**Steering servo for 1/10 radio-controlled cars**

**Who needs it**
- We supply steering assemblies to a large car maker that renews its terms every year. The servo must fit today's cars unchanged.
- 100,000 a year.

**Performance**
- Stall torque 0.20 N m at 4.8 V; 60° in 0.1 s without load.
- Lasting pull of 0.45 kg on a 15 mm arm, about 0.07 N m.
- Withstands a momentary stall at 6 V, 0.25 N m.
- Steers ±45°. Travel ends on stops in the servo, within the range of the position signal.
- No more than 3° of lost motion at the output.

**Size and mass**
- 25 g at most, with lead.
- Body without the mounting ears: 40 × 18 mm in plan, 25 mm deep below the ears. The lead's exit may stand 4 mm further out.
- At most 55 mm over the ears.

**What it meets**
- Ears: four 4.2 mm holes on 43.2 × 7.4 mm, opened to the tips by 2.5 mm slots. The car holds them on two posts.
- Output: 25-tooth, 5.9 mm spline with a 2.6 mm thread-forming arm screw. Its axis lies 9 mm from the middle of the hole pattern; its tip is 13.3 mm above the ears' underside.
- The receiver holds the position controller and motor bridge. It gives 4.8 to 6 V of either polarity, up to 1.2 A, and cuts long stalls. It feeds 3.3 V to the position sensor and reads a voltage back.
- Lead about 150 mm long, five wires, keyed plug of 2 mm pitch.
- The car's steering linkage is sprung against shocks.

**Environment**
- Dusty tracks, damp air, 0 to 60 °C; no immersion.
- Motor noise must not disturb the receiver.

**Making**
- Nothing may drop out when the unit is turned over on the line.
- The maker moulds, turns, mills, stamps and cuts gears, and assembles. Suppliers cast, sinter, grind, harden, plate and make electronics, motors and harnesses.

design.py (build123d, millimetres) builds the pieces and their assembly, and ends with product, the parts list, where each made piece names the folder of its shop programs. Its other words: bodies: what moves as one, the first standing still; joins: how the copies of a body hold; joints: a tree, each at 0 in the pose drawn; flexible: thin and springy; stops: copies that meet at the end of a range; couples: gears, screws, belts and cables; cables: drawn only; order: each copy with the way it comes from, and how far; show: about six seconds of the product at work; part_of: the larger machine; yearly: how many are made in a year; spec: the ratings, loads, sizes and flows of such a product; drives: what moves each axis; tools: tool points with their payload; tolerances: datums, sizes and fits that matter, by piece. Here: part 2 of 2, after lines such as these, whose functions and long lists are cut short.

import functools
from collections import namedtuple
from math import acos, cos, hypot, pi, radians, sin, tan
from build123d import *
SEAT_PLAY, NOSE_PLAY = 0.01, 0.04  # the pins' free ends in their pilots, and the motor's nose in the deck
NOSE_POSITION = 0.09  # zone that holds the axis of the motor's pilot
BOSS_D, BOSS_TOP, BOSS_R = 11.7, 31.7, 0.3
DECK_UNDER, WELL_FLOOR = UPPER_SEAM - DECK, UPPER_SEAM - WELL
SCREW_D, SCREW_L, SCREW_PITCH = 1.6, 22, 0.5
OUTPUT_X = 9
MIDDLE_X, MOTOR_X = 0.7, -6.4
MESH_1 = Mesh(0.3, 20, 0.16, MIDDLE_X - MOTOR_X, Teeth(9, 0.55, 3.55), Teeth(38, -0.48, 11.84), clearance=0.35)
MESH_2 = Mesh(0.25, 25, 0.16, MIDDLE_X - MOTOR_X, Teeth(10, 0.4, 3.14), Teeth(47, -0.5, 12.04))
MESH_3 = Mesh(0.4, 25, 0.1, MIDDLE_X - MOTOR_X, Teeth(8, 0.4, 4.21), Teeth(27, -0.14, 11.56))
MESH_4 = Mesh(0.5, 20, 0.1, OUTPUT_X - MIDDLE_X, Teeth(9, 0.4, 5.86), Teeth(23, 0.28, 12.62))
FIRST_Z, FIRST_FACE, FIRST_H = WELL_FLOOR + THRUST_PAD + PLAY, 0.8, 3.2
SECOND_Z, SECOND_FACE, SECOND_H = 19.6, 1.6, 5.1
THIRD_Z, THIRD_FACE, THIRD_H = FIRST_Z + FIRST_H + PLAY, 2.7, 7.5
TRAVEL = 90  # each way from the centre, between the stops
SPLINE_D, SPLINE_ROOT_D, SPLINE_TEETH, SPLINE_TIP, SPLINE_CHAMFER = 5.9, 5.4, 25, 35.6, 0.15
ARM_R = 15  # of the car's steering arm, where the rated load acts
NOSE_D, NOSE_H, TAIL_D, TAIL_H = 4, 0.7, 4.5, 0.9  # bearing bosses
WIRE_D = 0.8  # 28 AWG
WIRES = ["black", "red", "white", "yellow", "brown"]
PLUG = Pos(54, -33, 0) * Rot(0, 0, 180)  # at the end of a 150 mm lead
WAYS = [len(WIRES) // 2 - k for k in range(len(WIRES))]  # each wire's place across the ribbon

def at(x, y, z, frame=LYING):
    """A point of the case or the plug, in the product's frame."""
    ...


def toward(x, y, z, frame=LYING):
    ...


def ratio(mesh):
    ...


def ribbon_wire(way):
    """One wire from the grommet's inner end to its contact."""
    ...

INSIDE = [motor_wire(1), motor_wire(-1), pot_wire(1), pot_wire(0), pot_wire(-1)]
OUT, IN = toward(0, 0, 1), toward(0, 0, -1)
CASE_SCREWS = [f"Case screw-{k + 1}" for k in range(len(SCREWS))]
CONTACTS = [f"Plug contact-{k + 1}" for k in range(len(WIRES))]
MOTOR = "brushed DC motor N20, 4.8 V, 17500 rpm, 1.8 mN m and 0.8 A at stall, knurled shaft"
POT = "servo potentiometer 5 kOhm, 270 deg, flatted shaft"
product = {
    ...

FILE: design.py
    "pieces": {
        "Middle case": {"folder": "middle_case", "material": "PA6-GF30", "finish": "#2a2a2d plastic"},
        "Top cover": {"folder": "top_cover", "material": "PA6-GF30", "finish": "#2a2a2d plastic"},
        "Bottom cover": {"folder": "bottom_cover", "material": "PA6-GF30", "finish": "#2a2a2d plastic"},
        "Output gear": {"folder": "output_gear", "material": "PEEK", "finish": "#c9b38c plastic"},
        "Third gear": {"folder": "third_gear", "material": "PEEK", "finish": "#c9b38c plastic"},
        "Second gear": {"folder": "second_gear", "material": "PEEK", "finish": "#c9b38c plastic"},
        "First gear": {"folder": "first_gear", "material": "PEEK", "finish": "#c9b38c plastic"},
        "Motor pinion": {"folder": "motor_pinion", "material": "brass C360", "finish": "brass"},
        "Middle pin": {"folder": "middle_pin", "material": "stainless steel 420", "finish": "stainless steel"},
        "Short pin": {"folder": "short_pin", "material": "stainless steel 420", "finish": "stainless steel"},
        "Grommet": {"folder": "grommet", "material": "TPE", "finish": "black rubber"},
        "Motor": {"bought": MOTOR, "material": "steel", "finish": "zinc steel", "grams": 4.9},
        "Motor rotor": {"bought": MOTOR, "material": "steel", "finish": "steel", "grams": 0.1},
        "Capacitor": {"bought": "ceramic disc capacitor 100 nF 50 V", "material": "ceramic, tinned copper leads", "finish": "#c9822b paint", "grams": 0.15},
        "Potentiometer": {"bought": POT, "material": "PBT, tinned brass tags", "finish": "#2f6b4a plastic", "grams": 1},
        "Potentiometer shaft": {"bought": POT, "material": "brass", "finish": "brass", "grams": 0.5},
        "Case screw": {"bought": "thread-forming screw for plastics 1.6 x 22, low pan head, cross recess", "material": "steel", "finish": "zinc steel", "grams": 0.39,
                       "threads": [{"male": True, "d": SCREW_D, "pitch": -SCREW_PITCH, "from": [0, 0, 0], "to": [0, 0, -SCREW_L]}]},
        "Plug housing": {"bought": "JST PHR-5 keyed plug housing, 5 ways, 2 mm pitch, 2 A", "material": "PA6", "finish": "white plastic", "grams": 0.2},
        "Plug contact": {"bought": "JST SPH-002T crimp contact, 2 A", "material": "phosphor bronze", "finish": "tin", "grams": 0.04, "flexible": True},
    },
    "bodies": {
        "case": ["Middle case-1", "Top cover-1", "Bottom cover-1"],
        "output": ["Output gear-1", "Potentiometer shaft-1"],
        "third gear": ["Third gear-1"],
        "second gear": ["Second gear-1"],
        "first gear": ["First gear-1"],
        "rotor": ["Motor rotor-1", "Motor pinion-1"],
    },
    "joins": [
        ["Motor pinion-1", "Motor rotor-1", "press"],
        ["Middle pin-1", "Middle case-1", "press"],
        ["Short pin-1", "Top cover-1", "press"],
        ["Motor-1", "Middle case-1", "press"],
        ["Top cover-1", "Middle case-1", "press"],
        ["Potentiometer shaft-1", "Output gear-1", "press"],
        ["Capacitor-1", "Motor-1", "solder"],
        ["Potentiometer-1", "Middle case-1", "press"],
        ["Potentiometer-1", "Middle case-1", "snap"],
        ["Potentiometer-1", "Middle case-1", "snap"],
        *[[name, "Plug housing-1", "snap"] for name in CONTACTS],
    ],
    "joints": [
        {"name": "output", "type": "hinge", "on": "case", "moves": "output", "at": at(OUTPUT_X, 0, BOSS_TOP), "axis": OUT, "range": [-TRAVEL, TRAVEL]},
        {"name": "third gear", "type": "hinge", "on": "case", "moves": "third gear", "at": at(MIDDLE_X, 0, THIRD_Z), "axis": OUT},
        {"name": "second gear", "type": "hinge", "on": "case", "moves": "second gear", "at": at(MOTOR_X, 0, SECOND_Z + SECOND_H / 2), "axis": OUT},
        {"name": "first gear", "type": "hinge", "on": "case", "moves": "first gear", "at": at(MIDDLE_X, 0, FIRST_Z), "axis": OUT},
        {"name": "rotor", "type": "hinge", "on": "case", "moves": "rotor", "at": at(MOTOR_X, 0, DECK_UNDER), "axis": OUT},
    ],
    "stops": [{"joint": "output", "at": end, "between": ["Output gear-1", "Top cover-1"]} for end in (-TRAVEL, TRAVEL)],
    "couples": [
        {"follows": "third gear", "drive": "output", "ratio": ratio(MESH_4), "between": ["Third gear-1", "Output gear-1"]},
        {"follows": "second gear", "drive": "third gear", "ratio": ratio(MESH_3), "between": ["Second gear-1", "Third gear-1"]},
        {"follows": "first gear", "drive": "second gear", "ratio": ratio(MESH_2), "between": ["First gear-1", "Second gear-1"]},
        {"follows": "rotor", "drive": "first gear", "ratio": ratio(MESH_1), "between": ["Motor pinion-1", "First gear-1"]},
    ],
    # At 4.8 V, 1.8 mN m x 171 x 65% gives 0.2 N m at stall, a third of it lasting; 17,500 rpm gives 60 degrees in 0.1 s
    "drives": [{"joint": "output", "by": ["Motor-1", "Motor rotor-1"], "rated": 0.07, "peak": 0.2, "speed": 600, "brake": False}],
    # The payload is the pull of the car's link on an arm that comes with the car and isn't drawn
    "tools": [{"on": "Output gear-1", "at": at(OUTPUT_X + ARM_R, 0, SPLINE_TIP), "payload_kg": 0.45}],
    # Both rails come from the car's receiver, which holds the position controller and the motor bridge; the car's switch cuts both.
    # Motor rail: 4.8 to 6 V of either polarity, 0.15 A running and 1 A at stall, by black and red to the motor's tags, 100 nF across them.
    # Sensor rail: 3.3 V, 0.7 mA, by white and brown to the ends of the potentiometer's track; yellow takes the wiper to the receiver's input.
    "cables": [{"d": WIRE_D, "finish": f"{colour} plastic", "through": inside + ribbon_wire(way)} for colour, way, inside in zip(WIRES, WAYS, INSIDE)],
    "order": [
        # Base up: ribs and hooks hold all that goes in here, whichever way the case is turned
        {"put": ["Middle case-1"]},
        {"group": "motor", "steps": [
            {"put": ["Motor-1", "Motor rotor-1"]},
            {"put": ["Motor pinion-1"], "from": OUT, "travel": 5},
            {"put": ["Capacitor-1"], "from": IN, "travel": 6}]},
        {"put": ["@motor"], "from": IN, "travel": 25},
        {"put": ["Potentiometer-1", "Potentiometer shaft-1"], "from": IN, "travel": 30},
        # Deck up, held by its sides, with the base still open for the driver that centres the potentiometer's shaft and backs it up
        {"put": ["Middle pin-1"], "from": OUT, "travel": 15},
        {"put": ["First gear-1"], "from": OUT, "travel": 15},
        {"put": ["Second gear-1"], "from": OUT, "travel": 15},
        {"put": ["Third gear-1"], "from": OUT, "travel": 12},
        {"put": ["Output gear-1"], "from": OUT, "travel": 10},
        {"group": "lid", "steps": [
            {"put": ["Top cover-1"]},
            {"put": ["Short pin-1"], "from": IN, "travel": 10}]},
        {"put": ["@lid"], "from": OUT, "travel": 20},
        # Base up again, with the top cover fast on its ribs; the rest goes in from above
        # The lead is threaded through the grommet first, and its five ends are soldered at this step
        {"put": ["Grommet-1"], "from": IN, "travel": 10},
        {"put": ["Bottom cover-1"], "from": IN, "travel": 10},
        {"put": CASE_SCREWS, "from": IN, "travel": 25},
        {"group": "plug", "steps": [
            {"put": ["Plug housing-1"]},
            {"put": CONTACTS, "from": toward(-1, 0, 0, PLUG), "travel": 8}]},
        {"put": ["@plug"], "from": [0, 0, 1], "travel": 20},
    ],
    "show": [{"move": {"output": angle}, "seconds": seconds} for angle, seconds in ((45, 0.8), (-45, 1.2), (TRAVEL, 1.5), (-TRAVEL, 1.7), (0, 1))],
    # The car holds it by its ears on two posts; the grommet stands proud, so a plate with a cut-out goes on from the spline's side
    "part_of": "1/10 RC car",
    # The motor's pilot sets the first mesh, so its place is held closely
    "tolerances": {"Middle case": {"features": [{"at": [MOTOR_X, 0, WELL_FLOOR], "d": NOSE_D + NOSE_PLAY, "position": NOSE_POSITION}]}},
    "spec": {"grams": 25, "volts": 4.8, "loads": [{"joint": "output", "newton_metres": 0.25}],
             "work": [{"drive": "rotor", "by": "motor", "out": "output", "travel": 2 * TRAVEL, "newtons": 200, "rated": 1.8}]},
}
